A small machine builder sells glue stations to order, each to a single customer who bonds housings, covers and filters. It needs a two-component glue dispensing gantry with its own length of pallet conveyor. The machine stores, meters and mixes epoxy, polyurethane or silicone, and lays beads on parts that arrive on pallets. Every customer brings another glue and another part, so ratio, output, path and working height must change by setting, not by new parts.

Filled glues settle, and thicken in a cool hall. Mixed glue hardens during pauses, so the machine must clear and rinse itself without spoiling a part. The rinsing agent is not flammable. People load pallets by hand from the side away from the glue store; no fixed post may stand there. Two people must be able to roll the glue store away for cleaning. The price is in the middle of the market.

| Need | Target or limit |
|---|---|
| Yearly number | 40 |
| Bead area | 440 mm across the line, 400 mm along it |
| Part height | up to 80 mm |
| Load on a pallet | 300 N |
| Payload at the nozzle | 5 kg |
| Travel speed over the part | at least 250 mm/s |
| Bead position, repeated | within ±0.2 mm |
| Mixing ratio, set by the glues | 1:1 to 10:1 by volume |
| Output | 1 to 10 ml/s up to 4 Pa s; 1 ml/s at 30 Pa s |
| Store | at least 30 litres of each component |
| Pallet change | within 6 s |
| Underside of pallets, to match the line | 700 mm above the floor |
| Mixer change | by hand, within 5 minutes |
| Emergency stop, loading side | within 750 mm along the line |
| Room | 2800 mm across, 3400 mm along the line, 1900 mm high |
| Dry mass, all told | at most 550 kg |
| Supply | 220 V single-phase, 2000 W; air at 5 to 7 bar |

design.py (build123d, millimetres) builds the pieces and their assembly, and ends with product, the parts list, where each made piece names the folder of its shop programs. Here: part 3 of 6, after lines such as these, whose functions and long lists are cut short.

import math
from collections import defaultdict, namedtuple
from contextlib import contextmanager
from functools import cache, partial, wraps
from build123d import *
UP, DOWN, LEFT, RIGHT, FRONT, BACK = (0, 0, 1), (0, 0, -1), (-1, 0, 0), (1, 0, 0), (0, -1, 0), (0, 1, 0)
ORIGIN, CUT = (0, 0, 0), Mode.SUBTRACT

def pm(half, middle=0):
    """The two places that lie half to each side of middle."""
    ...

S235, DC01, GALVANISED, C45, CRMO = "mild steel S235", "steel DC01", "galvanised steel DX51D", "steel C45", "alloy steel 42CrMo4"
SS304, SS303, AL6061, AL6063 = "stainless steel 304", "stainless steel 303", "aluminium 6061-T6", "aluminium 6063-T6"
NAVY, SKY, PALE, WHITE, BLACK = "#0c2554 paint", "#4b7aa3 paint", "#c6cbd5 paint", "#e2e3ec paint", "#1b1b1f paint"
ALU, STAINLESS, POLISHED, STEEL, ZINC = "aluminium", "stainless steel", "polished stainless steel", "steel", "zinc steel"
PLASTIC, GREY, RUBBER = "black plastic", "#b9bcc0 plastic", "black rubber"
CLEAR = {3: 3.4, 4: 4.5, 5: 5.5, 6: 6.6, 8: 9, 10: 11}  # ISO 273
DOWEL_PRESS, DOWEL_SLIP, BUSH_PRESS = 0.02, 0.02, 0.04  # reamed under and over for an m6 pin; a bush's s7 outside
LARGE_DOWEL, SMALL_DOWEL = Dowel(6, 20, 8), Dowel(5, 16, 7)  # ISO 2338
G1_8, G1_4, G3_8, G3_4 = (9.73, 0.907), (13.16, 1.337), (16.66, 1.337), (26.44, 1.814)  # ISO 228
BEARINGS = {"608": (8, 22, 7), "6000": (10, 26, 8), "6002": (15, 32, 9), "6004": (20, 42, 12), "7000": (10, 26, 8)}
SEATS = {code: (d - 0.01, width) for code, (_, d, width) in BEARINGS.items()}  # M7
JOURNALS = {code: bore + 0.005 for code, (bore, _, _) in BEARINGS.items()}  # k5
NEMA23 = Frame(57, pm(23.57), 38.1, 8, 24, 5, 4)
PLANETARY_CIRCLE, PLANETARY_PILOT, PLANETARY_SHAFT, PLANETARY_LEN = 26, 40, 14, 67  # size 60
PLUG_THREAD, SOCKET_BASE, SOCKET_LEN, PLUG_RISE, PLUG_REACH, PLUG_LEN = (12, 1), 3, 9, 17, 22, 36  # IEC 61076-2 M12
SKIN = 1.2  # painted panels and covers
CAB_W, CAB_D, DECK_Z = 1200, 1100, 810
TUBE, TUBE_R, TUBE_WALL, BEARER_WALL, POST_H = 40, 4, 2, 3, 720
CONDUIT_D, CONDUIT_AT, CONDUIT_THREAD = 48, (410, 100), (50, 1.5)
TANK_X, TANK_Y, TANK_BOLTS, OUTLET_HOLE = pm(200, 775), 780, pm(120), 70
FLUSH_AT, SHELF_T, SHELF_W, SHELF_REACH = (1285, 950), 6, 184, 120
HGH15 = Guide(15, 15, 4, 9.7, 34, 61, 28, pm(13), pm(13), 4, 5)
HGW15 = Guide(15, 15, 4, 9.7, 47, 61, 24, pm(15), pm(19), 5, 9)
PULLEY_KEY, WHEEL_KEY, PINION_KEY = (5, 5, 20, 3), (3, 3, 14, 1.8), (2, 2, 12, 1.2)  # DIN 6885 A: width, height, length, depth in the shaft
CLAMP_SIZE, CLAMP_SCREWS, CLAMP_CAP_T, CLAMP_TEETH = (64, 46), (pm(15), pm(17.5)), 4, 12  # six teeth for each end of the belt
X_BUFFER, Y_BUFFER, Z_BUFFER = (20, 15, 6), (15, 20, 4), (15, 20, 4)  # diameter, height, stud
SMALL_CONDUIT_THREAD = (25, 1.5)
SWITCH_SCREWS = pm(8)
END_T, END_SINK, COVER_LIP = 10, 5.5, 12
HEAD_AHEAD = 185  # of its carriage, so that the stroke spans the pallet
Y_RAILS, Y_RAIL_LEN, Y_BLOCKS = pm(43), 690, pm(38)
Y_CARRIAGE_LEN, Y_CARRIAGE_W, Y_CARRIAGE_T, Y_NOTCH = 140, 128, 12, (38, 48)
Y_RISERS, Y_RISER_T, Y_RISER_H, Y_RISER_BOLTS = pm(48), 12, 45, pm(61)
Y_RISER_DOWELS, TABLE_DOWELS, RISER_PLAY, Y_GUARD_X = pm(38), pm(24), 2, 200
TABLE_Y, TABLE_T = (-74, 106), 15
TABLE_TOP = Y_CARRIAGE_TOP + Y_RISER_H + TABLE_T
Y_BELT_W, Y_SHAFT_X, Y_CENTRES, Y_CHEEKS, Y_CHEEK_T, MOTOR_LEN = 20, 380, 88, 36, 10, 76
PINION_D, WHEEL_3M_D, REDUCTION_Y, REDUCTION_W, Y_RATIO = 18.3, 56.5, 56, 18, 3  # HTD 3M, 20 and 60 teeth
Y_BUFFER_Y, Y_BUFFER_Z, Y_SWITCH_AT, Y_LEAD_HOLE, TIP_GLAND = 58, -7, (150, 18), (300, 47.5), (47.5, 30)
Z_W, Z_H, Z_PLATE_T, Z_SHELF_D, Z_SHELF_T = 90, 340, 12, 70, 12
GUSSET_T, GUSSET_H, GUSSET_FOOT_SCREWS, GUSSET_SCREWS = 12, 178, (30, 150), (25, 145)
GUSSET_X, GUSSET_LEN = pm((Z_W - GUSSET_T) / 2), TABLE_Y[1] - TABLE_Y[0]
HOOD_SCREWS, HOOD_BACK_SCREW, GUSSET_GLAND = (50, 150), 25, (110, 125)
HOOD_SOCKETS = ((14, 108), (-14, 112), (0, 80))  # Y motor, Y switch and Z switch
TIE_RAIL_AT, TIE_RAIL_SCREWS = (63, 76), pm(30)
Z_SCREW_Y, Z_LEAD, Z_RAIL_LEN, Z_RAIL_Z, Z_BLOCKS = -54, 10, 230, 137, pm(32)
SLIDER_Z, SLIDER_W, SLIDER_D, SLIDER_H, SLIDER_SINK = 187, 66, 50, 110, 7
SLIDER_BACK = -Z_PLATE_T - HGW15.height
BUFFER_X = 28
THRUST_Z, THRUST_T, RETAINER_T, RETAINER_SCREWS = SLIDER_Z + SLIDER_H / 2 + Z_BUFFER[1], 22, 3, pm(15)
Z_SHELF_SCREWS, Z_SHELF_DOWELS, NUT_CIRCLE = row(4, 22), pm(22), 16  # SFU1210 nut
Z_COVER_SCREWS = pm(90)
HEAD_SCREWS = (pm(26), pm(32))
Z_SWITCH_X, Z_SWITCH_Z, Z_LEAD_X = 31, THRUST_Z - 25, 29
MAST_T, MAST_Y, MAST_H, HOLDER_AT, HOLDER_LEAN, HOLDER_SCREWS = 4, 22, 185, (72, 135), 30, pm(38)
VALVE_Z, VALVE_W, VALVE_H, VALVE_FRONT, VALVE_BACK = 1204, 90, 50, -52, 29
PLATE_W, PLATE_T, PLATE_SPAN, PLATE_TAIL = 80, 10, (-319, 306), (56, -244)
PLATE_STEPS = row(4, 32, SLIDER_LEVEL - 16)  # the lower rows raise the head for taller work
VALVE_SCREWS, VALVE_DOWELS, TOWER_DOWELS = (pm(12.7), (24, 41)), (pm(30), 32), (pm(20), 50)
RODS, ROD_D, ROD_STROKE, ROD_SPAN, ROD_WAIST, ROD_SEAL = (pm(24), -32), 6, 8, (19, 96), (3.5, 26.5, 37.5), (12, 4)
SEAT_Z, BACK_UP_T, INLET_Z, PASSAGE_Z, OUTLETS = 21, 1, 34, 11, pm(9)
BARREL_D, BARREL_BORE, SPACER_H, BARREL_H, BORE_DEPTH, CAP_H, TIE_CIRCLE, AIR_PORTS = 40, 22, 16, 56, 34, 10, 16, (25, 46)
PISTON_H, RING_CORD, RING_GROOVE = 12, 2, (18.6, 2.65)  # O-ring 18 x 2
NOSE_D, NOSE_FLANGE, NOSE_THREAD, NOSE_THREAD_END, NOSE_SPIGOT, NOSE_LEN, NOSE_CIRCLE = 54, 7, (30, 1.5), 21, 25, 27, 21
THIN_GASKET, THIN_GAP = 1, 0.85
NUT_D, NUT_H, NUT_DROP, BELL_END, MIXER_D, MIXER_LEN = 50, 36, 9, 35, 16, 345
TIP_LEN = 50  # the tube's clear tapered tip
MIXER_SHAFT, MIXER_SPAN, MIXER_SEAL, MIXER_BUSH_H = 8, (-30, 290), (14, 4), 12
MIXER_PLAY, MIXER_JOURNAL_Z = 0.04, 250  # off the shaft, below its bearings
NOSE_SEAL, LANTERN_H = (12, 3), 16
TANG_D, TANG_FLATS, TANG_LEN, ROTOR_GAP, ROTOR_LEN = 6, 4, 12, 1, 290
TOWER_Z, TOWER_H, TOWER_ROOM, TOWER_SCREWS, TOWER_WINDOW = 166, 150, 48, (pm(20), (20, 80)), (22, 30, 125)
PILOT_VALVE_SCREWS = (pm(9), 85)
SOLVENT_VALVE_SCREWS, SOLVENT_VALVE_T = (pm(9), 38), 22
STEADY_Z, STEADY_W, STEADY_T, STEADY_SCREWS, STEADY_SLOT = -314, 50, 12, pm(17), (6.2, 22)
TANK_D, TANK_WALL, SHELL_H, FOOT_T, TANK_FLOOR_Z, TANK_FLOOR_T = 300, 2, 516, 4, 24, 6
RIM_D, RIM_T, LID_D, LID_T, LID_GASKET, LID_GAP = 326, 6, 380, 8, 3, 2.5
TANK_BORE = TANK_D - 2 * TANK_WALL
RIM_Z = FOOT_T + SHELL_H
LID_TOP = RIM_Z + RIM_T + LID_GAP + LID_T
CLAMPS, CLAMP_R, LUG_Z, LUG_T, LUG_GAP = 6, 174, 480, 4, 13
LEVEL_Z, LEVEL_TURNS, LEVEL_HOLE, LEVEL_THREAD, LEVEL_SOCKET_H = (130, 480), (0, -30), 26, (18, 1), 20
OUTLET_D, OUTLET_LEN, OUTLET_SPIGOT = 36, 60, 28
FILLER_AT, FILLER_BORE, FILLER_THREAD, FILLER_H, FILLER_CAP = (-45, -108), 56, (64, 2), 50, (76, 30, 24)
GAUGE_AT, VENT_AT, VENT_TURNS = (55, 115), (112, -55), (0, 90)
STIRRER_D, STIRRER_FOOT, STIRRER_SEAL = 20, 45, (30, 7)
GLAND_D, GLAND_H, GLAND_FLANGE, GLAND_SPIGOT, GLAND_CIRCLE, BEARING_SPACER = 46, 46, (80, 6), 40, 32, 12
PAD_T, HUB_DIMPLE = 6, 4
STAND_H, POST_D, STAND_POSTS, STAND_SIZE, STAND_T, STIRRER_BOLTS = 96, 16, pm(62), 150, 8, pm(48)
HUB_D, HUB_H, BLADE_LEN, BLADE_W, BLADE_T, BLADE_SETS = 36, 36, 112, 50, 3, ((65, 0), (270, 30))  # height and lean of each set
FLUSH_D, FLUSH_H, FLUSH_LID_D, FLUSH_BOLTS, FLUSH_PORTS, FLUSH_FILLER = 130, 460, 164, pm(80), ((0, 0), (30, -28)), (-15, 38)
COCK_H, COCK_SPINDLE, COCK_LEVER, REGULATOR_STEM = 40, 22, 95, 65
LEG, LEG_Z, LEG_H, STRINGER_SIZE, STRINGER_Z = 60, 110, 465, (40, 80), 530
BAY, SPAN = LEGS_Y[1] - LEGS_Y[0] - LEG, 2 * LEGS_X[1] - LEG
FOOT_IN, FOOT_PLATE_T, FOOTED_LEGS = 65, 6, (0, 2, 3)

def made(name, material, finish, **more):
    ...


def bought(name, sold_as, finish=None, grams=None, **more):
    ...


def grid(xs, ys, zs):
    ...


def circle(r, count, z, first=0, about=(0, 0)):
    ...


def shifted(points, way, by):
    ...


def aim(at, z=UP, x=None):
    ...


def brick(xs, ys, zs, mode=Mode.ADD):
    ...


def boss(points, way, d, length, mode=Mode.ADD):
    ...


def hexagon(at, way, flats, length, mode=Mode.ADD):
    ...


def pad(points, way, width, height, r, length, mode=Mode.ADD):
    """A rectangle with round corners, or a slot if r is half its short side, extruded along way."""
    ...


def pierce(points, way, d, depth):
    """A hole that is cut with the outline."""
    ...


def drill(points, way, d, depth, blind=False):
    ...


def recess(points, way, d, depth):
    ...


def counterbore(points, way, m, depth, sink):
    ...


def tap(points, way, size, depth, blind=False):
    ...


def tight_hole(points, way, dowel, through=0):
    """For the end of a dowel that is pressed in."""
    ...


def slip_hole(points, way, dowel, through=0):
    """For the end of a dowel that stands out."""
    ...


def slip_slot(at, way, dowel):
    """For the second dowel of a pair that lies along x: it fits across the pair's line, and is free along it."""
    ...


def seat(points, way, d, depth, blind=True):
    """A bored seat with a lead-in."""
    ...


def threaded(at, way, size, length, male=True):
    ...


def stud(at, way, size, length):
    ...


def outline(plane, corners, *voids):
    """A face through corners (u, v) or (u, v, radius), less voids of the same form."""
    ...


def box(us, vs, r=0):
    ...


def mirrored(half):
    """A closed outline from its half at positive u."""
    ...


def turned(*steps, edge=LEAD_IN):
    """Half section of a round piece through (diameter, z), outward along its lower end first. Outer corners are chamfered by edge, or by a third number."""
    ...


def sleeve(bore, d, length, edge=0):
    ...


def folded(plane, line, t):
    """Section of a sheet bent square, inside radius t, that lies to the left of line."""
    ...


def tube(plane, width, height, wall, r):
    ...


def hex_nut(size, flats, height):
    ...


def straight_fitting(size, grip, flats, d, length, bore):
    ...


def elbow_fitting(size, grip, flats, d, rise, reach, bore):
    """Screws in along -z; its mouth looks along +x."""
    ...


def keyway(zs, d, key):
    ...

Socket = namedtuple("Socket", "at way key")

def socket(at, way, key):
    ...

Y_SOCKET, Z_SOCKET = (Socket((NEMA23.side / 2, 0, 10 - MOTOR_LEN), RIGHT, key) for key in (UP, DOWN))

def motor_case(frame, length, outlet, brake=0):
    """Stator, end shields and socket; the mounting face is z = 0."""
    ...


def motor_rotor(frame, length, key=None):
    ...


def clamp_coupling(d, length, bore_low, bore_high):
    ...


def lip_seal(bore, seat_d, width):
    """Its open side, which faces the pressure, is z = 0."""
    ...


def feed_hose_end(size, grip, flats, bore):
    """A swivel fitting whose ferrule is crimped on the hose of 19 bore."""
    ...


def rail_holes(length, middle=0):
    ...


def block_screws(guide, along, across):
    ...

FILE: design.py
@made("Countershaft", C45, "blackened steel")
def make_countershaft():
    journal, width = JOURNALS["6000"], BEARINGS["6000"][2]
    end = REDUCTION_Y + REDUCTION_W / 2
    with BuildPart() as p:
        revolve(turned((0, -Y_CHEEKS - width), (journal, -Y_CHEEKS - width), (journal, -Y_CHEEKS), (PLANETARY_SHAFT, -Y_CHEEKS), (PLANETARY_SHAFT, Y_CHEEKS), (journal, Y_CHEEKS), (journal, end), (0, end)), Axis.Z)
        keyway(0, PLANETARY_SHAFT, PULLEY_KEY)
        keyway(REDUCTION_Y, 10, WHEEL_KEY)
    return p.part


@made("Y carriage", AL6061, ALU)
def make_y_carriage():
    with BuildPart() as p:
        pad(ORIGIN, DOWN, Y_CARRIAGE_LEN, Y_CARRIAGE_W, 2, Y_CARRIAGE_T)
        pad((-Y_CARRIAGE_LEN / 2, 0, 0), DOWN, 2 * Y_NOTCH[0], Y_NOTCH[1], 4, Y_CARRIAGE_T, CUT)
        counterbore(grid(*block_screws(HGH15, Y_BLOCKS, Y_RAILS), 0), DOWN, 4, Y_CARRIAGE_T, 4.2)
        tap(grid(Y_RISER_BOLTS, Y_RISERS, 0), DOWN, 6, Y_CARRIAGE_T)
        slip_hole((Y_RISER_DOWELS[0], Y_RISERS[0], 0), DOWN, SMALL_DOWEL, Y_CARRIAGE_T)
        slip_slot((Y_RISER_DOWELS[1], Y_RISERS[0], 0), DOWN, SMALL_DOWEL)
        tap(grid(*CLAMP_SCREWS, 0), DOWN, 4, Y_CARRIAGE_T)
        for way in (LEFT, RIGHT):
            tap((-way[0] * Y_CARRIAGE_LEN / 2, Y_BUFFER_Y, Y_BUFFER_Z), way, Y_BUFFER[2], 9, blind=True)
    return p.part


@made("Y riser", AL6061, ALU)
def make_y_riser():
    """Its origin is over the carriage's middle; the table stands on its far end."""
    with BuildPart() as p:
        brick((-HEAD_AHEAD - Y_CARRIAGE_LEN / 2, Y_CARRIAGE_LEN / 2), pm(Y_RISER_T / 2), pm(Y_RISER_H / 2))
        drill(grid(Y_RISER_BOLTS, 0, Y_RISER_H / 2), DOWN, CLEAR[6], Y_RISER_H)
        tight_hole(grid(Y_RISER_DOWELS, 0, -Y_RISER_H / 2), UP, SMALL_DOWEL)
        tap(shifted(grid(Y_RISER_BOLTS, 0, Y_RISER_H / 2), LEFT, HEAD_AHEAD), DOWN, 6, 17, blind=True)
        tight_hole(shifted(grid(TABLE_DOWELS, 0, Y_RISER_H / 2), LEFT, HEAD_AHEAD), DOWN, SMALL_DOWEL)
    return p.part


@made("Y table", AL6061, ALU)
def make_y_table():
    with BuildPart() as p:
        extrude(outline(Plane.XY, box(pm(Y_CARRIAGE_LEN / 2), TABLE_Y, 3)), TABLE_T)
        drill(grid(Y_RISER_BOLTS, Y_RISERS, 0), UP, CLEAR[6], TABLE_T)
        slip_hole((TABLE_DOWELS[0], Y_RISERS[0], 0), UP, SMALL_DOWEL, TABLE_T)
        slip_slot((TABLE_DOWELS[1], Y_RISERS[0], 0), UP, SMALL_DOWEL)
        counterbore(grid(GUSSET_X, [TABLE_Y[0] + y for y in GUSSET_FOOT_SCREWS], 0), UP, 5, TABLE_T, END_SINK)
    return p.part


@bought("Conduit elbow", "conduit elbow gland M25", PLASTIC, 25)
def make_conduit_elbow():
    return elbow_fitting(SMALL_CONDUIT_THREAD, 9, 30, 28, 20, 40, 18)


@bought("Conduit socket", "conduit gland M25", PLASTIC, 18)
def make_conduit_socket():
    return straight_fitting(SMALL_CONDUIT_THREAD, 10, 32, 30, 24, 18)


# ---------------------------------------------------------------- Z module

def gusset():
    """Its front edge is y = 0."""
    extrude(outline(Plane.YZ, [(0, 0), (GUSSET_LEN, 0), (GUSSET_LEN, GUSSET_H, 3), (0, GUSSET_H)]), GUSSET_T / 2, both=True)
    tap(grid(0, GUSSET_FOOT_SCREWS, 0), UP, 5, 13, blind=True)
    tap(grid(0, 0, GUSSET_SCREWS), BACK, 5, 15, blind=True)
    tap(grid(0, HOOD_SCREWS, GUSSET_H), DOWN, 4, 10, blind=True)
    tap((0, GUSSET_LEN, HOOD_BACK_SCREW), FRONT, 4, 10, blind=True)


@made("Right gusset", AL6061, NAVY)
def make_right_gusset():
    with BuildPart() as p:
        gusset()
        drill(grid(GUSSET_T / 2, TIE_RAIL_AT[0], [TIE_RAIL_AT[1] + z for z in TIE_RAIL_SCREWS]), LEFT, CLEAR[4], GUSSET_T)
    return p.part


@bought("Tie rail", "strain relief rail 72 for cable ties, 2 x M4", ALU, 12)
def make_tie_rail():
    with BuildPart() as p:
        brick((-8, 0), pm(5), pm(36))
        for z in pm(12):
            brick((-3, 0), pm(5), pm(4, z), CUT)
        tap(grid(0, 0, TIE_RAIL_SCREWS), LEFT, 4, 8)
    return p.part


@made("Left gusset", AL6061, NAVY)
def make_left_gusset():
    with BuildPart() as p:
        gusset()
        tap((-GUSSET_T / 2, *GUSSET_GLAND), RIGHT, SMALL_CONDUIT_THREAD, GUSSET_T)
    return p.part


@made("Gusset hood", DC01, NAVY)
def make_gusset_hood():
    with BuildPart() as p:
        extrude(folded(Plane.YZ, [(GUSSET_LEN + SKIN, 1), (GUSSET_LEN + SKIN, GUSSET_H + SKIN), (1, GUSSET_H + SKIN)], SKIN), Z_W / 2, both=True)
        pierce(grid(GUSSET_X, HOOD_SCREWS, GUSSET_H), UP, CLEAR[4], SKIN)
        pierce(grid(GUSSET_X, GUSSET_LEN, HOOD_BACK_SCREW), BACK, 5, SKIN)
        pierce([(*at, GUSSET_H) for at in HOOD_SOCKETS], UP, PLUG_THREAD[0] + 0.5, SKIN)
    return p.part


def holder_screws(y):
    lean = math.radians(HOLDER_LEAN)
    return [(HOLDER_AT[0] + s * math.cos(lean), y, HOLDER_AT[1] + s * math.sin(lean)) for s in HOLDER_SCREWS]


@made("Conduit mast", S235, BLACK)
def make_conduit_mast():
    half, reach = Z_W / 2, HOLDER_AT[0] + 45
    with BuildPart() as p:
        extrude(folded(Plane.YZ, [(MAST_Y, 25), (MAST_Y, 0), (HOOD_SCREWS[0] + 12, 0)], MAST_T), half, both=True)
        extrude(outline(Plane.XZ.offset(-MAST_Y), [(-half, 25), (half, 25), (reach, HOLDER_AT[1] - 10, 20), (reach, MAST_H, 20), (0, MAST_H - 15, 20)]), MAST_T, dir=BACK)
        pierce(grid(GUSSET_X, HOOD_SCREWS[0], 0), UP, CLEAR[4], MAST_T)
        pierce(holder_screws(MAST_Y), BACK, CLEAR[5], MAST_T)
    return p.part


@bought("Conduit holder", "conduit holder 48 with strain relief", PLASTIC, 70)
def make_conduit_holder():
    with BuildPart() as p:
        brick(pm(46), (0, 10), pm(12))
        boss((0, 32, -12), UP, CONDUIT_D + 12, 24)
        pierce((0, 32, -12), UP, CONDUIT_D + 1, 24)
        tap(grid(HOLDER_SCREWS, 0, 0), BACK, 5, 10)
    return p.part


def z_shelves():
    """Middle heights of foot, thrust block and motor shelf."""
    return (Z_SHELF_T / 2, THRUST_Z + THRUST_T / 2, Z_H - Z_SHELF_T / 2)


@made("Z back plate", AL6061, ALU)
def make_z_back_plate():
    with BuildPart() as p:
        brick(pm(Z_W / 2), (-Z_PLATE_T, 0), (0, Z_H))
        counterbore(grid(Z_SHELF_SCREWS, 0, z_shelves()), FRONT, 4, Z_PLATE_T, 4.5)
        tight_hole(grid(Z_SHELF_DOWELS, -Z_PLATE_T, z_shelves()), BACK, SMALL_DOWEL, Z_PLATE_T)
        drill(grid(GUSSET_X, 0, [TABLE_TOP + z for z in GUSSET_SCREWS]), FRONT, CLEAR[5], Z_PLATE_T)
        tap(grid(0, -Z_PLATE_T, rail_holes(Z_RAIL_LEN, Z_RAIL_Z)), BACK, 4, Z_PLATE_T)
        tap(grid(Z_SWITCH_X, -Z_PLATE_T, [Z_SWITCH_Z + z for z in SWITCH_SCREWS]), BACK, 3, Z_PLATE_T)
        drill((Z_LEAD_X, 0, Z_SWITCH_Z), FRONT, CLEAR[5], Z_PLATE_T)
        for side in (-1, 1):
            tap(grid(side * Z_W / 2, -Z_PLATE_T / 2, [Z_H / 2 + z for z in Z_COVER_SCREWS]), (-side, 0, 0), 4, 9, blind=True)
    return p.part


def z_shelf(thickness):
    """A shelf on the back plate, about the ball screw's axis."""
    back = -Z_SCREW_Y - Z_PLATE_T
    extrude(outline(Plane.XY, mirrored([(Z_W / 2 - 0.5, back - Z_SHELF_D, 3), (Z_W / 2 - 0.5, back)])), thickness)
    tap(grid(Z_SHELF_SCREWS, back, thickness / 2), FRONT, 4, 10, blind=True)
    slip_hole(grid(Z_SHELF_DOWELS, back, thickness / 2), FRONT, SMALL_DOWEL)


@made("Z foot", AL6061, ALU)
def make_z_foot():
    d, width = SEATS["608"]
    with BuildPart() as p:
        z_shelf(Z_SHELF_T)
        drill((0, 0, Z_SHELF_T), DOWN, 17, Z_SHELF_T)
        seat((0, 0, Z_SHELF_T), DOWN, d, width)
        tap((BUFFER_X, 0, Z_SHELF_T), DOWN, 4, Z_SHELF_T)
    return p.part


@made("Z thrust block", AL6061, ALU)
def make_z_thrust_block():
    d, width = SEATS["7000"]
    with BuildPart() as p:
        z_shelf(THRUST_T)
        drill((0, 0, THRUST_T), DOWN, 21, THRUST_T)
        seat((0, 0, THRUST_T), DOWN, d, 2 * width)
        tap(grid(RETAINER_SCREWS, RETAINER_SCREWS, THRUST_T), DOWN, 4, 9, blind=True)
        tap((BUFFER_X, 0, 0), UP, 4, 10, blind=True)
    return p.part


@made("Bearing retainer", SS304, STAINLESS)
def make_bearing_retainer():
    with BuildPart() as p:
        pad(ORIGIN, UP, 43, 43, 5, RETAINER_T)
        pierce(ORIGIN, UP, 22, RETAINER_T)
        pierce(grid(RETAINER_SCREWS, RETAINER_SCREWS, 0), UP, CLEAR[4], RETAINER_T)
    return p.part

@made("Z motor shelf", AL6061, ALU)
def make_z_motor_shelf():
    with BuildPart() as p:
        z_shelf(Z_SHELF_T)
        seat((0, 0, Z_SHELF_T), DOWN, NEMA23.pilot + 0.1, Z_SHELF_T, blind=False)
        tap(grid(NEMA23.holes, NEMA23.holes, Z_SHELF_T), DOWN, 4, Z_SHELF_T)
    return p.part


@made("Z slider", AL6061, ALU)
def make_z_slider():
    back, top = SLIDER_BACK - Z_SCREW_Y, SLIDER_H / 2
    along, across = block_screws(HGW15, Z_BLOCKS, (0,))
    with BuildPart() as p:
        brick(pm(SLIDER_W / 2), (back - SLIDER_D, back), pm(top))
        drill((0, 0, top), DOWN, 18, SLIDER_H)
        seat((0, 0, top), DOWN, 24.1, 32)
        tap(circle(NUT_CIRCLE, 4, top, 45), DOWN, 4, 8, blind=True)
        counterbore(grid(across, back - SLIDER_D, along), BACK, 6, SLIDER_D, SLIDER_SINK)
        tap(grid(HEAD_SCREWS[0], back - SLIDER_D, HEAD_SCREWS[1]), BACK, 5, 12, blind=True)
    return p.part


BALL_SCREW = "ball screw SFU1210 x 305 with machined ends"


@bought("Ball screw", BALL_SCREW, STEEL, 240)
def make_ball_screw():
    collar, nut = THRUST_Z + THRUST_T - 2 * BEARINGS["7000"][2], THRUST_Z + THRUST_T
    with BuildPart() as p:
        revolve(turned((0, 3), (8, 3), (8, Z_SHELF_T + 1), (12, Z_SHELF_T + 1), (12, collar, 0), (10, collar), (10, nut + 10), (8, nut + 10), (8, Z_H - 32), (0, Z_H - 32)), Axis.Z)
        threaded((0, 0, nut + 10), DOWN, (10, 1), 11)
    return p.part


@bought("Ball nut", BALL_SCREW, STEEL, 130)
def make_ball_nut():
    with BuildPart() as p:
        boss(ORIGIN, UP, 40, 10)
        brick(pm(20), pm(15), (0, 10), Mode.INTERSECT)
        boss(ORIGIN, DOWN, 24, 30)
        pierce((0, 0, 10), DOWN, 12.06, 40)
        pierce(circle(NUT_CIRCLE, 4, 0, 45), UP, CLEAR[4], 10)
    return p.part


@bought("Thrust nut", "ISO4035 M10x1")
def make_thrust_nut():
    return hex_nut((10, 1), 16, 5)


@bought("Shaft coupling", "flexible clamp coupling 25 x 30, bores 8 and 8", ALU, 32)
def make_shaft_coupling():
    return clamp_coupling(25, 30, 8, 8)


@made("Z cover", DC01, NAVY)
def make_z_cover():
    front = -Z_PLATE_T - Z_SHELF_D - 2 * SKIN
    with BuildPart() as p:
        extrude(folded(Plane.XY, [(SKIN - COVER_LIP, front), (SKIN, front), (SKIN, 0)], SKIN), Z_H / 2 - 0.5, both=True)
        pierce(grid(0, -Z_PLATE_T / 2, Z_COVER_SCREWS), RIGHT, CLEAR[4], SKIN)
    return p.part


# ---------------------------------------------------------------- dispensing head

def head_plate_outline():
    (low, high), (tail, neck) = PLATE_SPAN, PLATE_TAIL
    return outline(Plane.XZ, mirrored([(tail / 2, low, 3), (tail / 2, neck - 12, 5), (PLATE_W / 2, neck, 3), (PLATE_W / 2, high, 3)]))


def head_dowels(y):
    """They set the tower's bearings in line with the bush in the valve body."""
    return grid(VALVE_DOWELS[0], y, VALVE_DOWELS[1]) + grid(TOWER_DOWELS[0], y, TOWER_Z + TOWER_DOWELS[1])


def steady_slots(y):
    """Open below, so that the steady slides off with the tube once its thumb screws are slack."""
    return grid(STEADY_SCREWS, y, STEADY_Z + (STEADY_T + STEADY_SLOT[0] - STEADY_SLOT[1]) / 2)


@made("Head plate", AL6061, ALU)
def make_head_plate():
    """Its front face is y = 0."""
    with BuildPart() as p:
        extrude(head_plate_outline(), PLATE_T, dir=BACK)
        drill(grid(HEAD_SCREWS[0], PLATE_T, PLATE_STEPS), FRONT, CLEAR[5], PLATE_T)
        counterbore(grid(VALVE_SCREWS[0], PLATE_T, VALVE_SCREWS[1]) + shifted(grid(TOWER_SCREWS[0], PLATE_T, TOWER_SCREWS[1]), UP, TOWER_Z), FRONT, 5, PLATE_T, END_SINK)
        tight_hole(head_dowels(PLATE_T), FRONT, SMALL_DOWEL, PLATE_T)
        pad(steady_slots(0), BACK, *STEADY_SLOT, STEADY_SLOT[0] / 2, PLATE_T, CUT)
    return p.part


def tie_screws(z):
    return [spot for x in RODS[0] for spot in circle(TIE_CIRCLE, 4, z, 45, (x, RODS[1]))]


@made("Valve body", SS303, STAINLESS)
def make_valve_body():
    with BuildPart() as p:
        extrude(outline(Plane.XY, box(pm(VALVE_W / 2), (VALVE_FRONT, VALVE_BACK), 3)), VALVE_H)
        drill(grid(*RODS, VALVE_H), DOWN, 8.2, VALVE_H - PASSAGE_Z + 4, blind=True)
        seat(grid(*RODS, VALVE_H), DOWN, ROD_SEAL[0], VALVE_H - SEAT_Z)
        drill((0, 0, VALVE_H), DOWN, MIXER_SHAFT + 0.2, VALVE_H)
        seat((0, 0, VALVE_H), DOWN, MIXER_SEAL[0], MIXER_BUSH_H + 2 * MIXER_SEAL[1])
        tap(tie_screws(VALVE_H), DOWN, 4, 10, blind=True)
        for side in (-1, 1):
            wall, inward = side * VALVE_W / 2, (-side, 0, 0)
            tap((wall, RODS[1], INLET_Z), inward, G1_4, 8, blind=True)
            drill((wall, RODS[1], INLET_Z), inward, 8.2, VALVE_W / 2 - RODS[0][1], blind=True)
            tap((wall, 0, PASSAGE_Z), inward, G1_8, 8, blind=True)
            drill((wall, 0, PASSAGE_Z), inward, 5, VALVE_W / 2 - OUTLETS[1], blind=True)
        tap(grid(RODS[0], VALVE_FRONT, PASSAGE_Z), BACK, G1_8, 8, blind=True)
        drill(grid(RODS[0], VALVE_FRONT, PASSAGE_Z), BACK, 7, 1 - VALVE_FRONT, blind=True)
        drill(grid(OUTLETS, 0, 0), UP, 3.5, PASSAGE_Z, blind=True)
        tap(circle(NOSE_CIRCLE, 4, 0, 45), UP, 4, 10, blind=True)
        tap(grid(VALVE_SCREWS[0], VALVE_BACK, VALVE_SCREWS[1]), FRONT, 5, 10, blind=True)
        slip_hole(grid(VALVE_DOWELS[0], VALVE_BACK, VALVE_DOWELS[1]), FRONT, SMALL_DOWEL)
    return p.part


@bought("Rod seal", "rod seal 6 x 12 x 4, 100 bar, FFKM", RUBBER, 0.5, material="rubber FFKM")
def make_rod_seal():
    return lip_seal(ROD_D - 0.3, *ROD_SEAL)


@bought("Back-up ring", "back-up ring 6 x 12 x 1, PEEK", "#c9b896 plastic", 0.1, material="PEEK")
def make_back_up_ring():  # keeps the lower rod seal out of the passage
    return sleeve(ROD_D + 0.1, ROD_SEAL[0] - 0.05, BACK_UP_T)


@bought("Mixer seal", "spring-loaded lip seal 8 x 14 x 4, FKM", RUBBER, 0.7, material="rubber FKM")
def make_mixer_seal():
    return lip_seal(MIXER_SHAFT - 0.3, *MIXER_SEAL)


@bought("Nose seal", "spring-loaded lip seal 8 x 12 x 3, FFKM", RUBBER, 0.4, material="rubber FFKM")
def make_nose_seal():  # keeps mixed glue out of the shaft's bore
    return lip_seal(MIXER_SHAFT - 0.3, *NOSE_SEAL)


@made("Seal lantern", SS303, STAINLESS)
def make_seal_lantern():
    """Holds a rod's two seals apart; glue comes in through its windows."""
    d = ROD_SEAL[0] - 0.1
    with BuildPart() as p:
        revolve(turned((8.5, 0, 0), (d, 0), (d, LANTERN_H), (8.5, LANTERN_H, 0), edge=0.3), Axis.Z)
        for way in (RIGHT, BACK):
            drill(shifted((0, 0, LANTERN_H / 2), way, -d / 2), way, 5, d)
    return p.part


@bought("Mixer bush", "sintered bronze bush ISO 2795 8 x 14 x 12", "bronze", 9, material="sintered bronze")
def make_mixer_bush():
    return sleeve(MIXER_SHAFT, MIXER_SEAL[0] + BUSH_PRESS, MIXER_BUSH_H, 0.3)


@made("Cylinder spacer", AL6061, ALU)
def make_cylinder_spacer():
    spigot = ROD_SEAL[0] - 0.05
    with BuildPart() as p:
        revolve(turned((ROD_D + 0.2, -4, 0), (spigot, -4), (spigot, 0), (BARREL_D, 0), (BARREL_D, SPACER_H), (spigot, SPACER_H), (spigot, SPACER_H + 2), (ROD_D + 0.2, SPACER_H + 2, 0)), Axis.Z)
        drill(circle(TIE_CIRCLE, 4, SPACER_H, 45), DOWN, CLEAR[4], SPACER_H)
        drill((0, -BARREL_D / 2, SPACER_H / 2), BACK, 8, BARREL_D)  # shows a leaking seal
    return p.part


@made("Cylinder barrel", AL6061, "black anodised aluminium")
def make_cylinder_barrel():
    floor, pocket = BARREL_H - BORE_DEPTH, ROD_SEAL[1] + 2
    with BuildPart() as p:
        revolve(turned((ROD_SEAL[0], 0), (BARREL_D, 0), (BARREL_D, BARREL_H), (BARREL_BORE, BARREL_H), (BARREL_BORE, floor), (7, floor, 0), (7, pocket, 0), (ROD_SEAL[0], pocket)), Axis.Z)
        for z, way in ((0, UP), (BARREL_H, DOWN)):
            drill(circle(TIE_CIRCLE, 4, z, 45), way, CLEAR[4], BARREL_H / 2)
        tap(grid(BARREL_D / 2, 0, AIR_PORTS), LEFT, 5, 4.5, blind=True)
        drill(grid(BARREL_D / 2, 0, AIR_PORTS), LEFT, 1.5, (BARREL_D - BARREL_BORE) / 2 + 1)  # narrower than the rings that pass it
    return p.part


def ring_groove(d, middle):
    root, width = RING_GROOVE
    return [(d, middle - width / 2, 0), (root, middle - width / 2), (root, middle + width / 2), (d, middle + width / 2, 0)]


@made("Cylinder cap", AL6061, "black anodised aluminium")
def make_cylinder_cap():
    spigot = BARREL_BORE - 0.05
    with BuildPart() as p:
        revolve(turned((0, -7), (spigot, -7), *ring_groove(spigot, -3.5), (spigot, 0), (BARREL_D, 0), (BARREL_D, CAP_H), (0, CAP_H)), Axis.Z)
        drill(circle(TIE_CIRCLE, 4, CAP_H, 45), DOWN, CLEAR[4], CAP_H)
        tap((0, 0, CAP_H), DOWN, 6, CAP_H + 7)
    return p.part


@made("Piston", "brass C360", "brass")
def make_piston():
    d = BARREL_BORE - 0.1
    with BuildPart() as p:
        revolve(turned((0, 0), (12, 0), (12, 4), (d, 4), *ring_groove(d, 8), (d, PISTON_H), (0, PISTON_H)), Axis.Z)
        tap(ORIGIN, UP, 4, 7.5, blind=True)
    return p.part


@bought("Piston ring", "ORING 18x2", material="rubber NBR")
def make_piston_ring():
    with BuildPart() as p:
        Torus((BARREL_BORE - RING_CORD) / 2, RING_CORD / 2)
    return p.part


@made("Valve rod", SS303, STAINLESS)
def make_valve_rod():
    """Pushed down, its waist bridges the lower seal; drawn back, its tip shuts the seal and sucks glue back."""
    (tip, shoulder), (waist, low, high) = ROD_SPAN, ROD_WAIST
    with BuildPart() as p:
        revolve(turned((0, tip), (ROD_D, tip), (ROD_D, low), (waist, low + 3), (waist, high - 3), (ROD_D, high), (ROD_D, shoulder, 0.3), (3, shoulder), (3, shoulder + 1.5),
                       (4, shoulder + 1.5, 0), (4, shoulder + 7), (0, shoulder + 7)), Axis.Z)
        threaded((0, 0, shoulder + 7), DOWN, 4, 5.5)
    return p.part


@bought("Adjuster nut", "sealing lock nut M6 with polyamide ring", ZINC, 3)
def make_adjuster_nut():
    return hex_nut(6, 10, 6)


@made("Nose gasket", "rubber FKM", RUBBER)
def make_nose_gasket():
    with BuildPart() as p:
        boss(ORIGIN, DOWN, NOSE_D, THIN_GASKET)
        pierce(ORIGIN, DOWN, MIXER_SHAFT + 0.3, THIN_GASKET)
        pierce(grid(OUTLETS, 0, 0), DOWN, 3.2, THIN_GASKET)
        pierce(circle(NOSE_CIRCLE, 4, 0, 45), DOWN, CLEAR[4], THIN_GASKET)
    return p.part


@made("Valve nose", SS303, STAINLESS)
def make_valve_nose():
    d, bore, run_out = NOSE_THREAD[0], MIXER_SHAFT + 0.2, -NOSE_FLANGE - 3
    with BuildPart() as p:
        revolve(turned((NOSE_SEAL[0], -NOSE_LEN, 0.3), (NOSE_SPIGOT, -NOSE_LEN), (NOSE_SPIGOT, -NOSE_THREAD_END), (d, -NOSE_THREAD_END, 1), (d, run_out, 0), (d - 3, run_out),
                       (d - 3, -NOSE_FLANGE), (NOSE_D, -NOSE_FLANGE), (NOSE_D, 0), (bore, 0, 0), (bore, NOSE_SEAL[1] - NOSE_LEN, 0), (NOSE_SEAL[0], NOSE_SEAL[1] - NOSE_LEN)), Axis.Z)
        threaded((0, 0, -NOSE_THREAD_END), UP, NOSE_THREAD, NOSE_THREAD_END + run_out)
        drill(grid(OUTLETS, 0, 0), DOWN, 3.5, NOSE_LEN)
        counterbore(circle(NOSE_CIRCLE, 4, -NOSE_FLANGE, 45), UP, 4, NOSE_FLANGE, 4)
    return p.part


@made("Mixer nut", AL6061, "blue anodised aluminium")
def make_mixer_nut():
    d, floor = NOSE_THREAD[0], NUT_DROP - BELL_END
    with BuildPart() as p:
        revolve(turned((MIXER_D + 0.5, -NUT_H, 0), (NUT_D, -NUT_H, 8), (NUT_D, 0), (d, 0, 0), (d, floor + 4, 0), (d + 1, floor + 4), (d + 1, floor), (MIXER_D + 0.5, floor, 0)), Axis.Z)
        threaded(ORIGIN, DOWN, NOSE_THREAD, -floor - 4, male=False)
    return p.part


MIXER = "disposable dynamic mixer 13 x 300 with plug-on rotor and tapered tip"


@bought("Mixing tube", MIXER, "#d9dde4 plastic", 22, material="PP")
def make_mixing_tube():
    with BuildPart() as p:
        revolve(turned((3, -MIXER_LEN - TIP_LEN), (5, -MIXER_LEN - TIP_LEN), (8, -MIXER_LEN), (MIXER_D, 26 - MIXER_LEN), (MIXER_D, -BELL_END), (NOSE_SPIGOT + 3, -BELL_END), (NOSE_SPIGOT + 3, -NOSE_THREAD_END),
                       (NOSE_SPIGOT, -NOSE_THREAD_END), (NOSE_SPIGOT, -NOSE_LEN - 3), (13, 1 - BELL_END), (13, 26 - MIXER_LEN), (6, -MIXER_LEN), edge=0), Axis.Z)
    return p.part


@bought("Mixing rotor", MIXER, "white plastic", 12, material="acetal (POM)")
def make_mixing_rotor():
    """It plugs on to the shaft's tang, and the tube's cone keeps it there."""
    with BuildPart() as p:
        boss(ORIGIN, DOWN, 10, TANG_LEN + 3)
        boss(ORIGIN, DOWN, 6, ROTOR_LEN)
        with Locations([Pos(0, 0, 8.5 + 21 * k - ROTOR_LEN) * Rot(0, 0, 90 * k) for k in range(13)]):
            Box(12.4, 1.5, 17)
        with BuildSketch():
            Circle(TANG_D / 2 + 0.02)
            Rectangle(TANG_FLATS + 0.04, 2 * TANG_D, mode=Mode.INTERSECT)
        extrude(amount=ROTOR_GAP - TANG_LEN, mode=CUT)
    return p.part


@made("Mixer shaft", SS303, STAINLESS)
def make_mixer_shaft():
    (low, high), journal, d = MIXER_SPAN, JOURNALS["608"], MIXER_SHAFT - MIXER_PLAY
    with BuildPart() as p:
        revolve(turned((0, low - TANG_LEN), (TANG_D, low - TANG_LEN), (TANG_D, low), (d, low), (d, MIXER_JOURNAL_Z - 1), (journal, MIXER_JOURNAL_Z), (journal, high), (0, high)), Axis.Z)
        for side in (-1, 1):
            brick((side * TANG_FLATS / 2, side * TANG_D), pm(TANG_D), (low - TANG_LEN, low - ROTOR_GAP / 2), CUT)
    return p.part


@made("Mixer tower", AL6061, ALU)
def make_mixer_tower():
    d, width = SEATS["608"]
    with BuildPart() as p:
        brick(pm(VALVE_BACK), pm(VALVE_BACK), (0, TOWER_H))
        drill(ORIGIN, UP, 18, TOWER_H - TOWER_ROOM - 2 * width)
        seat((0, 0, TOWER_H), DOWN, NEMA23.pilot + 0.1, TOWER_ROOM)
        seat((0, 0, TOWER_H - TOWER_ROOM), DOWN, d, 2 * width)
        pad((0, -VALVE_BACK, TOWER_WINDOW[2]), BACK, *TOWER_WINDOW[:2], 5, 16, CUT)
        tap(grid(NEMA23.holes, NEMA23.holes, TOWER_H), DOWN, 4, 13, blind=True)
        tap(grid(TOWER_SCREWS[0], VALVE_BACK, TOWER_SCREWS[1]), FRONT, 5, 10, blind=True)
        tap(grid(-VALVE_BACK, *PILOT_VALVE_SCREWS), RIGHT, 3, 9, blind=True)
        tap(grid(VALVE_BACK, *SOLVENT_VALVE_SCREWS), LEFT, 3, 9, blind=True)
        slip_hole(grid(TOWER_DOWELS[0], VALVE_BACK, TOWER_DOWELS[1]), FRONT, SMALL_DOWEL)
    return p.part


MIXER_MOTOR = "brushless motor NEMA 23 x 76 with Hall sensors, 48 V 125 W, 3000 rpm"


@bought("Mixer motor", MIXER_MOTOR, BLACK, 720)
def make_mixer_motor():
    return motor_case(NEMA23, MOTOR_LEN, Z_SOCKET)


@bought("Mixer motor rotor", MIXER_MOTOR, STEEL, 280)
def make_mixer_motor_rotor():
    return motor_rotor(NEMA23, MOTOR_LEN)


@made("Mixer steady", AL6061, ALU)
def make_mixer_steady():
    with BuildPart() as p:
        extrude(outline(Plane.XY, mirrored([(STEADY_W / 2, -18, 12), (STEADY_W / 2, VALVE_BACK)])), STEADY_T)
        drill(ORIGIN, UP, MIXER_D + 0.5, STEADY_T)
        tap(grid(STEADY_SCREWS, VALVE_BACK, STEADY_T / 2), FRONT, 6, 12, blind=True)
    return p.part


@bought("Thumb screw", "knurled thumb screw DIN 653 M6 x 20, A2", STAINLESS, 22)
def make_thumb_screw():
    with BuildPart() as p:
        revolve(turned((0, 0), (24, 0), (24, 5), (0, 5)), Axis.Z)
        stud(ORIGIN, DOWN, 6, 20)
    return p.part


@bought("Solvent valve", "air-operated solvent valve, shut by its spring, with blow-air check valve and two outlets, PTFE seals", STAINLESS, 210)
def make_solvent_valve():
    with BuildPart() as p:
        brick((0, SOLVENT_VALVE_T), pm(15), (-12, 30))
        boss((SOLVENT_VALVE_T / 2, 0, 30), UP, 14, 22)
        pierce(grid(0, SOLVENT_VALVE_SCREWS[0], 0), RIGHT, CLEAR[3], SOLVENT_VALVE_T)
    return p.part


@bought("Pilot valve", "5/2 solenoid valve M5, 24 V 3 W, with keyed plug", PLASTIC, 120)
def make_pilot_valve():
    with BuildPart() as p:
        brick((-18, 0), pm(13.5), (-15, 50))
        brick((-18, -2), pm(11), (50, 105))
        boss((-10, 0, 105), UP, 12, 20)
        pierce(grid(0, PILOT_VALVE_SCREWS[0], 0), LEFT, CLEAR[3], 18)
    return p.part


@bought("Air fitting", "push-in fitting M5 for 6 mm tube", PLASTIC, 3)
def make_air_fitting():
    return straight_fitting(5, 4, 10, 9.5, 16, 2.5)


@bought("Glue elbow", "hose elbow G1/4 with bonded seal", STAINLESS, 50)
def make_glue_elbow():
    return elbow_fitting(G1_4, 7, 17, 15, 20, 26, 8)


@bought("Flush valve", "elbow check valve G1/8", STAINLESS, 25)
def make_flush_valve():
    return elbow_fitting(G1_8, 6, 13, 11, 13, 20, 4)


@bought("Port plug", "screw plug G1/8", STAINLESS, 6)
def make_port_plug():
    with BuildPart() as p:
        stud(ORIGIN, DOWN, G1_8, 6)
        boss(ORIGIN, UP, 14, 3)
        hexagon((0, 0, 3), DOWN, 5, 5, CUT)
    return p.part


# ---------------------------------------------------------------- tanks

def level_seats():
    """On the shell's outside; the upper one is turned to lie between two clamps."""
    return [Rot(0, 0, turn) * aim((0, TANK_D / 2, z), BACK) for z, turn in zip(LEVEL_Z, LEVEL_TURNS)]


@made("Tank shell", SS304, POLISHED)
def make_tank_shell():
    with BuildPart() as p:
        boss(ORIGIN, UP, TANK_D, SHELL_H)
        pierce(ORIGIN, UP, TANK_BORE, SHELL_H)
        with Locations(*[Pos(0, 0, -FOOT_T) * place for place in level_seats()]):
            Cylinder(LEVEL_HOLE / 2, 6 * TANK_WALL, mode=CUT)
    return p.part


@made("Tank foot", SS304, POLISHED)
def make_tank_foot():
    with BuildPart() as p:
        with BuildSketch():
            Circle(TANK_D / 2 + 6)
            for turn in (45, 135):
                SlotCenterToCenter(2 * math.hypot(*TANK_BOLTS), 28, rotation=turn)
            Circle(TANK_D / 2 - 10, mode=CUT)
        extrude(amount=FOOT_T)
        pierce(grid(TANK_BOLTS, TANK_BOLTS, 0), UP, 7.5, FOOT_T)
    return p.part


@made("Tank floor", SS304, STAINLESS)
def make_tank_floor():
    return sleeve(OUTLET_SPIGOT + 0.2, TANK_BORE - 0.2, TANK_FLOOR_T)


@made("Tank rim", SS304, POLISHED)
def make_tank_rim():
    return sleeve(TANK_BORE, RIM_D, RIM_T)


@made("Lid gasket", "silicone", "#d8d8d0 rubber")
def make_lid_gasket():
    return sleeve(TANK_D, RIM_D - 4, LID_GASKET)


@made("Clamp lug", SS304, POLISHED)
def make_clamp_lug():
    root = math.sqrt((TANK_D / 2) ** 2 - (LUG_GAP / 2) ** 2) - CLAMP_R
    with BuildPart() as p:
        extrude(outline(Plane.XZ, [(root, -30), (16, -15, 12), (16, 15, 12), (RIM_D / 2 - CLAMP_R - 1, RIM_Z - LUG_Z), (root, RIM_Z - LUG_Z)]), LUG_T / 2, both=True)
        pierce((0, -LUG_T / 2, 0), BACK, 10.3, LUG_T)
    return p.part


@bought("Swing bolt", "eye bolt DIN 444 M10 x 70, A2", STAINLESS, 52)
def make_swing_bolt():
    with BuildPart() as p:
        boss((0, -6, 0), BACK, 20, 12)
        boss(ORIGIN, UP, 10, 40)
        stud((0, 0, 70), DOWN, 10, 30)
        pierce((0, -6, 0), BACK, 10.1, 12)
    return p.part


@bought("Clamp rivet", "RIVET 10x21", STAINLESS)
def make_clamp_rivet():
    grip = LUG_GAP + 2 * LUG_T
    with BuildPart() as p:
        with BuildSketch(Plane.XZ):
            with BuildLine():
                Polyline((8.75, 0), (5, 0), (5, -grip), (8.75, -grip))
                TangentArc((0, -grip - 6), (8.75, -grip), tangent=(1, 0))
                Line((0, -grip - 6), (0, 6))
                TangentArc((0, 6), (8.75, 0), tangent=(1, 0))
            make_face()
        revolve(axis=Axis.Z)
    return p.part


@bought("Ring nut", "ring nut DIN 582 M10, A2", STAINLESS, 90)
def make_ring_nut():
    with BuildPart() as p:
        with Locations(aim((0, 0, 24), RIGHT)):
            Torus(17.5, 5, rotation=(0, 0, 90))
        boss(ORIGIN, UP, 25, 12)
        tap(ORIGIN, UP, 10, 14)
    return p.part


@made("Outlet socket", SS304, STAINLESS)
def make_outlet_socket():
    d, run_out = G3_4[0], 16 - OUTLET_LEN
    with BuildPart() as p:
        revolve(turned((d, -OUTLET_LEN, 0), (OUTLET_D, -OUTLET_LEN), (OUTLET_D, 0), (OUTLET_SPIGOT, 0), (OUTLET_SPIGOT, 5), (20, 5, 0),
                       (20, run_out + 4, 0), (d + 1, run_out + 4), (d + 1, run_out), (d, run_out, 0)), Axis.Z)
        threaded((0, 0, -OUTLET_LEN), UP, G3_4, OUTLET_LEN + run_out, male=False)
    return p.part


@made("Sensor socket", SS304, STAINLESS)
def make_sensor_socket():
    with BuildPart() as p:
        revolve(turned((0, -3), (LEVEL_HOLE - 0.4, -3), (LEVEL_HOLE - 0.4, 0), (30, 0), (30, LEVEL_SOCKET_H), (0, LEVEL_SOCKET_H)), Axis.Z)
        tap((0, 0, LEVEL_SOCKET_H), DOWN, LEVEL_THREAD, LEVEL_SOCKET_H + 3)
    return p.part


LEVEL_SOCKET, STIRRER_SOCKET = Socket((0, 0, 33), UP, BACK), Socket((-36, -72, 118), LEFT, BACK)


@bought("Level sensor", "capacitive level sensor M18, 24 V 10 mA", STAINLESS, 70)
def make_level_sensor():
    with BuildPart() as p:
        stud(ORIGIN, DOWN, LEVEL_THREAD, 26)
        hexagon(ORIGIN, UP, 24, 6)
        boss(ORIGIN, UP, 17, LEVEL_SOCKET.at[2])
        socket(*LEVEL_SOCKET)
    return p.part


@bought("Floor heater", "silicone heating mat 220 V 400 W with thermostat and thermal fuse", "#b5502c rubber", 140)
def make_floor_heater():
    return sleeve(56, 260, 2)


def pipe_fitting(length):
    """Male G3/4 above z = 0, female at the lower end."""
    stud(ORIGIN, UP, G3_4, 13)
    hexagon(ORIGIN, DOWN, 32, 14)
    boss(ORIGIN, DOWN, 30, length)
    hexagon((0, 0, -length), UP, 32, 16)


def pipe_bore(length):
    pierce((0, 0, 13), DOWN, 19, length + 13)
    tap((0, 0, -length), UP, G3_4, 15)


@bought("Ball valve", "ball valve G3/4, open", STAINLESS, 330)
def make_ball_valve():
    with BuildPart() as p:
        pipe_fitting(65)
        boss((0, 0, -16), DOWN, 42, 30)
        boss((0, 0, -31), BACK, 14, 40)
        brick(pm(9), (37, 40), (-130, -22))
        pipe_bore(65)
    return p.part


@bought("Strainer", "Y strainer G3/4", STAINLESS, 320)
def make_strainer():
    with BuildPart() as p:
        pipe_fitting(85)
        with Locations(Pos(0, 0, -28) * Rot(0, 130, 0)):
            Cylinder(13, 62, align=(Align.CENTER, Align.CENTER, Align.MIN))
        pipe_bore(85)
    return p.part


@bought("Hose tail", "swivel hose end G3/4 x 19 with crimp ferrule", STAINLESS, 160)
def make_hose_tail():
    with BuildPart() as p:
        feed_hose_end(G3_4, 13, 30, 15)
    return p.part


@made("Tank lid", SS304, POLISHED)
def make_tank_lid():
    with BuildPart() as p:
        with BuildSketch():
            Circle(LID_D / 2)
            with PolarLocations(CLAMP_R + 15, CLAMPS, -90):
                SlotCenterToCenter(30, CLEAR[10], mode=CUT)
        extrude(amount=-LID_T)
        pierce(ORIGIN, DOWN, GLAND_SPIGOT + 8, LID_T)  # room for the pad's sealing weld
        pierce((*FILLER_AT, 0), DOWN, FILLER_BORE, LID_T)
        tap([(*GAUGE_AT, 0), (*VENT_AT, 0)], DOWN, G1_4, LID_T)
    return p.part


@made("Gland pad", SS304, POLISHED)
def make_gland_pad():
    """Welded on the lid, so that no screw hole goes through to the tank."""
    with BuildPart() as p:
        boss(ORIGIN, UP, GLAND_FLANGE[0], PAD_T)
        pierce(ORIGIN, UP, GLAND_SPIGOT + 0.3, PAD_T)
        tap(circle(GLAND_CIRCLE, 4, PAD_T), DOWN, 5, PAD_T)
    return p.part


@made("Filler neck", SS304, POLISHED)
def make_filler_neck():
    d = FILLER_THREAD[0]
    with BuildPart() as p:
        revolve(turned((FILLER_BORE, 0, 0), (d - 3, 0, 0), (d - 3, FILLER_H - 16), (d, FILLER_H - 16, 0), (d, FILLER_H, 1.5), (FILLER_BORE, FILLER_H)), Axis.Z)
        threaded((0, 0, FILLER_H), DOWN, FILLER_THREAD, 16)
    return p.part


@made("Filler cap", AL6061, "#8d98b3 anodised aluminium")
def make_filler_cap():
    (d, height, depth), bore = FILLER_CAP, FILLER_THREAD[0]
    with BuildPart() as p:
        revolve(turned((bore, 0, 0), (d, 0), (d, height, 3), (0, height), (0, depth), (bore + 1, depth), (bore + 1, depth - 4), (bore, depth - 4, 0)), Axis.Z)
        threaded(ORIGIN, UP, FILLER_THREAD, depth - 4, male=False)
    return p.part


@made("Filler seal", "rubber FKM", RUBBER)
def make_filler_seal():
    return sleeve(FILLER_BORE - 6, FILLER_THREAD[0] - 2.5, THIN_GASKET)


@made("Gland gasket", "rubber FKM", RUBBER)
def make_gland_gasket():
    with BuildPart() as p:
        boss(ORIGIN, UP, GLAND_FLANGE[0], THIN_GASKET)
        pierce(ORIGIN, UP, GLAND_SPIGOT + 1, THIN_GASKET)
        pierce(circle(GLAND_CIRCLE, 4, 0), UP, CLEAR[5], THIN_GASKET)
    return p.part


def lower_bearing_z():
    return GLAND_H - 2 * BEARINGS["6002"][2] - BEARING_SPACER


@made("Stirrer housing", SS303, STAINLESS)
def make_stirrer_housing():
    (flange, thick), seat_d, seat_z = GLAND_FLANGE, SEATS["6002"][0], lower_bearing_z()
    with BuildPart() as p:
        revolve(turned((22, -LID_T, 0), (GLAND_SPIGOT, -LID_T), (GLAND_SPIGOT, PAD_T), (flange, PAD_T), (flange, PAD_T + thick), (GLAND_D, PAD_T + thick), (GLAND_D, GLAND_H), (seat_d, GLAND_H),
                       (seat_d, seat_z), (STIRRER_SEAL[0], seat_z, 0.3), (STIRRER_SEAL[0], -4), (22, -4, 0)), Axis.Z)
        drill(circle(GLAND_CIRCLE, 4, PAD_T), UP, CLEAR[5], thick)
    return p.part


@bought("Stirrer seal", "pressure shaft seal 20 x 30 x 7, 5 bar, FKM", RUBBER, 5, material="rubber FKM")
def make_stirrer_seal():
    return lip_seal(STIRRER_D - 0.4, *STIRRER_SEAL)


@made("Bearing spacer", SS303, STAINLESS)
def make_bearing_spacer():
    return sleeve(25, BEARINGS["6002"][1] - 0.2, BEARING_SPACER, 0.3)


def stirrer_levels():
    """The shaft's shoulder and top, and the top of its housing."""
    housing = LID_TOP + THIN_GAP
    return housing + lower_bearing_z(), housing + GLAND_H + 20, housing + GLAND_H


@made("Stirrer shaft", SS304, STAINLESS)
def make_stirrer_shaft():
    (shoulder, top, _), journal = stirrer_levels(), JOURNALS["6002"]
    with BuildPart() as p:
        revolve(turned((0, STIRRER_FOOT), (STIRRER_D, STIRRER_FOOT), (STIRRER_D, shoulder, 1), (journal, shoulder), (journal, top), (0, top)), Axis.Z)
        for (z, _), way in zip(BLADE_SETS, (RIGHT, FRONT)):  # the hubs' set screws stand in these
            recess(shifted((0, 0, z), way, -STIRRER_D / 2), way, 8.2, HUB_DIMPLE)
    return p.part


@made("Blade hub", SS304, STAINLESS)
def make_blade_hub():
    with BuildPart() as p:
        revolve(turned((STIRRER_D + 0.1, -HUB_H / 2), (HUB_D, -HUB_H / 2), (HUB_D, HUB_H / 2), (STIRRER_D + 0.1, HUB_H / 2)), Axis.Z)
        tap((0, HUB_D / 2, 0), FRONT, 8, HUB_D / 2 - 8)
    return p.part


@made("Stirrer blade", SS304, STAINLESS)
def make_stirrer_blade():
    with BuildPart() as p:
        extrude(outline(Plane.ZX, mirrored([(12, 0), (BLADE_W / 2, 30, 8), (BLADE_W / 2, BLADE_LEN, 8)])), BLADE_T / 2, both=True)
    return p.part


@bought("Stirrer coupling", "flexible jaw coupling 40 x 50 with clamp hubs, 17 N m, bores 15 and 15", ALU, 140)
def make_stirrer_coupling():
    with BuildPart() as p:
        add(Pos(0, 0, 1) * clamp_coupling(40, 50, 15, 15))
        add(sleeve(15, 20, 2))
    return p.part


@made("Stand post", SS304, POLISHED)
def make_stand_post():
    with BuildPart() as p:
        revolve(turned((0, 0), (POST_D, 0), (POST_D, STAND_H), (0, STAND_H)), Axis.Z)
        tap((0, 0, STAND_H), DOWN, 8, 14, blind=True)
    return p.part


@made("Stand plate", SS304, STAINLESS)
def make_stand_plate():
    with BuildPart() as p:
        pad(ORIGIN, UP, STAND_SIZE, STAND_SIZE, 10, STAND_T)
        pierce(ORIGIN, UP, 50.3, STAND_T)
        pierce(grid(STAND_POSTS, STAND_POSTS, 0), UP, CLEAR[8], STAND_T)
        tap(grid(STIRRER_BOLTS, STIRRER_BOLTS, STAND_T), DOWN, 6, STAND_T)
    return p.part


STIRRER_MOTOR = "induction motor 220 V 120 W with capacitor, thermal cut-out and upright gearbox 30:1"


@bought("Stirrer motor", STIRRER_MOTOR, "#474b57 paint", 5200)
def make_stirrer_motor():
    with BuildPart() as p:
        pad(ORIGIN, UP, 116, 116, 12, 12)
        revolve(turned((0, -4), (50, -4), (50, 0), (112, 0, 0), (112, 72, 6), (98, 72), (98, 84), (104, 84, 0), (104, 186), (116, 186), (116, 250, 8), (0, 250)), Axis.Z)
        pad((0, -45, 118), FRONT, 72, 58, 5, 46)  # terminal box
        socket(*STIRRER_SOCKET)
        with PolarLocations(34, 12):
            with Locations((0, 0, 250)):
                Box(24, 5, 6, mode=CUT)  # fan grille
        pierce(grid(STIRRER_BOLTS, STIRRER_BOLTS, 0), UP, CLEAR[6], 12)
        pierce((0, 0, -4), UP, 15.06, 25)
        pierce((0, 0, 20), UP, 70.2, 16)
    return p.part


@bought("Stirrer motor output", STIRRER_MOTOR, STEEL, 520)
def make_stirrer_motor_output():
    with BuildPart() as p:
        boss((0, 0, -24), UP, 15, 49)
        boss((0, 0, 20.05), UP, 70, 15.9)
    return p.part


@bought("Pressure gauge", "gauge 50 mm, -1 to 1.5 bar, on a stem G1/4", STAINLESS, 190)
def make_pressure_gauge():
    with BuildPart() as p:
        stud(ORIGIN, DOWN, G1_4, 8)
        hexagon(ORIGIN, UP, 17, 10)
        boss(ORIGIN, UP, 12, 150)
        boss((0, -13, 168), BACK, 50, 26)
    return p.part


@bought("Vent cock", "angle cock G1/4 with relief valve 1.2 bar, for 8 mm tube", STAINLESS, 110)
def make_vent_cock():
    with BuildPart() as p:
        add(elbow_fitting(G1_4, 6, 19, 16, 36, 30, 6))
        boss((0, 0, 44), UP, 8, 10)
        pad((0, 0, 53), UP, 40, 12, 6, 6)
    return p.part


@made("Flush shelf", S235, SKY)
def make_flush_shelf():
    with BuildPart() as p:
        extrude(folded(Plane.XZ, [(SHELF_REACH, 0), (0, 0), (0, -TUBE)], SHELF_T), SHELF_W / 2, both=True)
        tap(grid(FLUSH_AT[0] - CAB_W, FLUSH_BOLTS, 0), DOWN, 6, SHELF_T)
    return p.part


@made("Flush floor", SS304, POLISHED)
def make_flush_floor():
    with BuildPart() as p:
        with BuildSketch():
            Circle(FLUSH_D / 2 + 4)
            SlotCenterToCenter(2 * FLUSH_BOLTS[1], 22, rotation=90)
        extrude(amount=RIM_T)
        pierce(grid(0, FLUSH_BOLTS, 0), UP, 7, RIM_T)
    return p.part


@made("Flush shell", SS304, POLISHED)
def make_flush_shell():
    return sleeve(FLUSH_D - 2 * TANK_WALL, FLUSH_D, FLUSH_H)


@made("Flush lid", SS304, POLISHED)
def make_flush_lid():
    with BuildPart() as p:
        boss(ORIGIN, DOWN, FLUSH_LID_D, RIM_T)
        tap([(*at, 0) for at in FLUSH_PORTS], DOWN, G1_4, RIM_T)
        tap((*FLUSH_FILLER, 0), DOWN, G3_4, RIM_T)
    return p.part


@bought("Flush plug", "screw plug G3/4 with seal", STAINLESS, 70)
def make_flush_plug():
    with BuildPart() as p:
        stud(ORIGIN, DOWN, G3_4, 8)
        hexagon(ORIGIN, UP, 30, 9)
    return p.part


FLUSH_COCK = "three-way ball cock G1/4, which shuts off the air and vents the tank"

@bought("Flush cock", FLUSH_COCK, STAINLESS, 110)
def make_flush_cock():
    with BuildPart() as p:
        stud(ORIGIN, DOWN, G1_4, 6)
        hexagon(ORIGIN, UP, 19, COCK_H)
        boss((0, 0, COCK_H / 2), BACK, 8, COCK_SPINDLE)
        pierce((0, 0, COCK_H), DOWN, 7, COCK_H + 6)
        tap((0, 0, COCK_H), DOWN, G1_4, 9)
    return p.part


@bought("Flush cock lever", FLUSH_COCK, "#2f6fb0 plastic", 25)
def make_flush_cock_lever():
    with BuildPart() as p:
        pad((COCK_LEVER / 2 - 4, COCK_SPINDLE, COCK_H / 2), FRONT, COCK_LEVER + 8, 16, 8, 5)
        pierce((0, COCK_SPINDLE, COCK_H / 2), FRONT, 8, 5)
    return p.part


@bought("Flush regulator", "air regulator 0 to 3 bar with check valve, gauge and relief valve 3.5 bar, on a stem G1/4", STAINLESS, 240)
def make_flush_regulator():
    with BuildPart() as p:
        stud(ORIGIN, DOWN, G1_4, 6)
        hexagon(ORIGIN, UP, 17, 10)
        boss(ORIGIN, UP, 13, REGULATOR_STEM)
        pad((0, 0, REGULATOR_STEM - 30), UP, 30, 30, 4, 42)
        boss((-42, 0, REGULATOR_STEM), RIGHT, 18, 90)
        boss((0, 0, REGULATOR_STEM - 10), FRONT, 28, 32)
    return p.part


@bought("Dip tube", "elbow G1/4 with dip tube 8 x 450", STAINLESS, 110)
def make_dip_tube():
    with BuildPart() as p:
        add(elbow_fitting(G1_4, 6, 17, 13, 18, 22, 6))
        add(Pos(0, 0, -455) * sleeve(6, 8, 450))
    return p.part


# ---------------------------------------------------------------- conveyor

def stand_tube(plane, width, height, length):
    with BuildPart() as p:
        extrude(tube(plane, width, height, TUBE_WALL, TUBE_R), length / 2, both=True)
        drill(tuple(plane.y_dir * -height / 2), tuple(plane.y_dir), 4.2, TUBE_WALL)  # vent
    return p.part


@made("Stand leg", S235, WHITE)
def make_stand_leg():
    return stand_tube(Plane.XY, LEG, LEG, LEG_H)


@made("Stand rail", S235, WHITE)
def make_stand_rail():
    return stand_tube(Plane.XZ, LEG, LEG, BAY)


@made("Stand stringer", S235, WHITE)
def make_stand_stringer():
    return stand_tube(Plane.XZ, *STRINGER_SIZE, BAY)


@made("Stand cross rail", S235, WHITE)
def make_stand_cross_rail():
    return stand_tube(Plane.YZ, LEG, LEG, SPAN)


@made("Foot plate", S235, WHITE)
def make_foot_plate():
    heel, toe = 4 - LEG / 2, FOOT_IN + 25
    with BuildPart() as p:
        extrude(outline(Plane.XY, [(heel, heel, 3), (toe, heel, 3), (toe, toe, 25), (heel, toe, 3)]), FOOT_PLATE_T, dir=DOWN)
        tap((FOOT_IN, FOOT_IN, 0), DOWN, 12, FOOT_PLATE_T)
    return p.part


@bought("Levelling foot", "levelling foot 80, M12 x 130", "#4a4d52 paint", 260)
def make_levelling_foot():
    with BuildPart() as p:
        revolve(turned((0, 0), (80, 0), (80, 9), (26, 20), (0, 20), edge=2), Axis.Z)
        hexagon((0, 0, 20), UP, 17, 8)
        stud((0, 0, 28), UP, 12, 122)
    return p.part


@bought("Foot nut", "ISO4032 M12")
def make_foot_nut():
    return hex_nut(12, 18, 10.8)
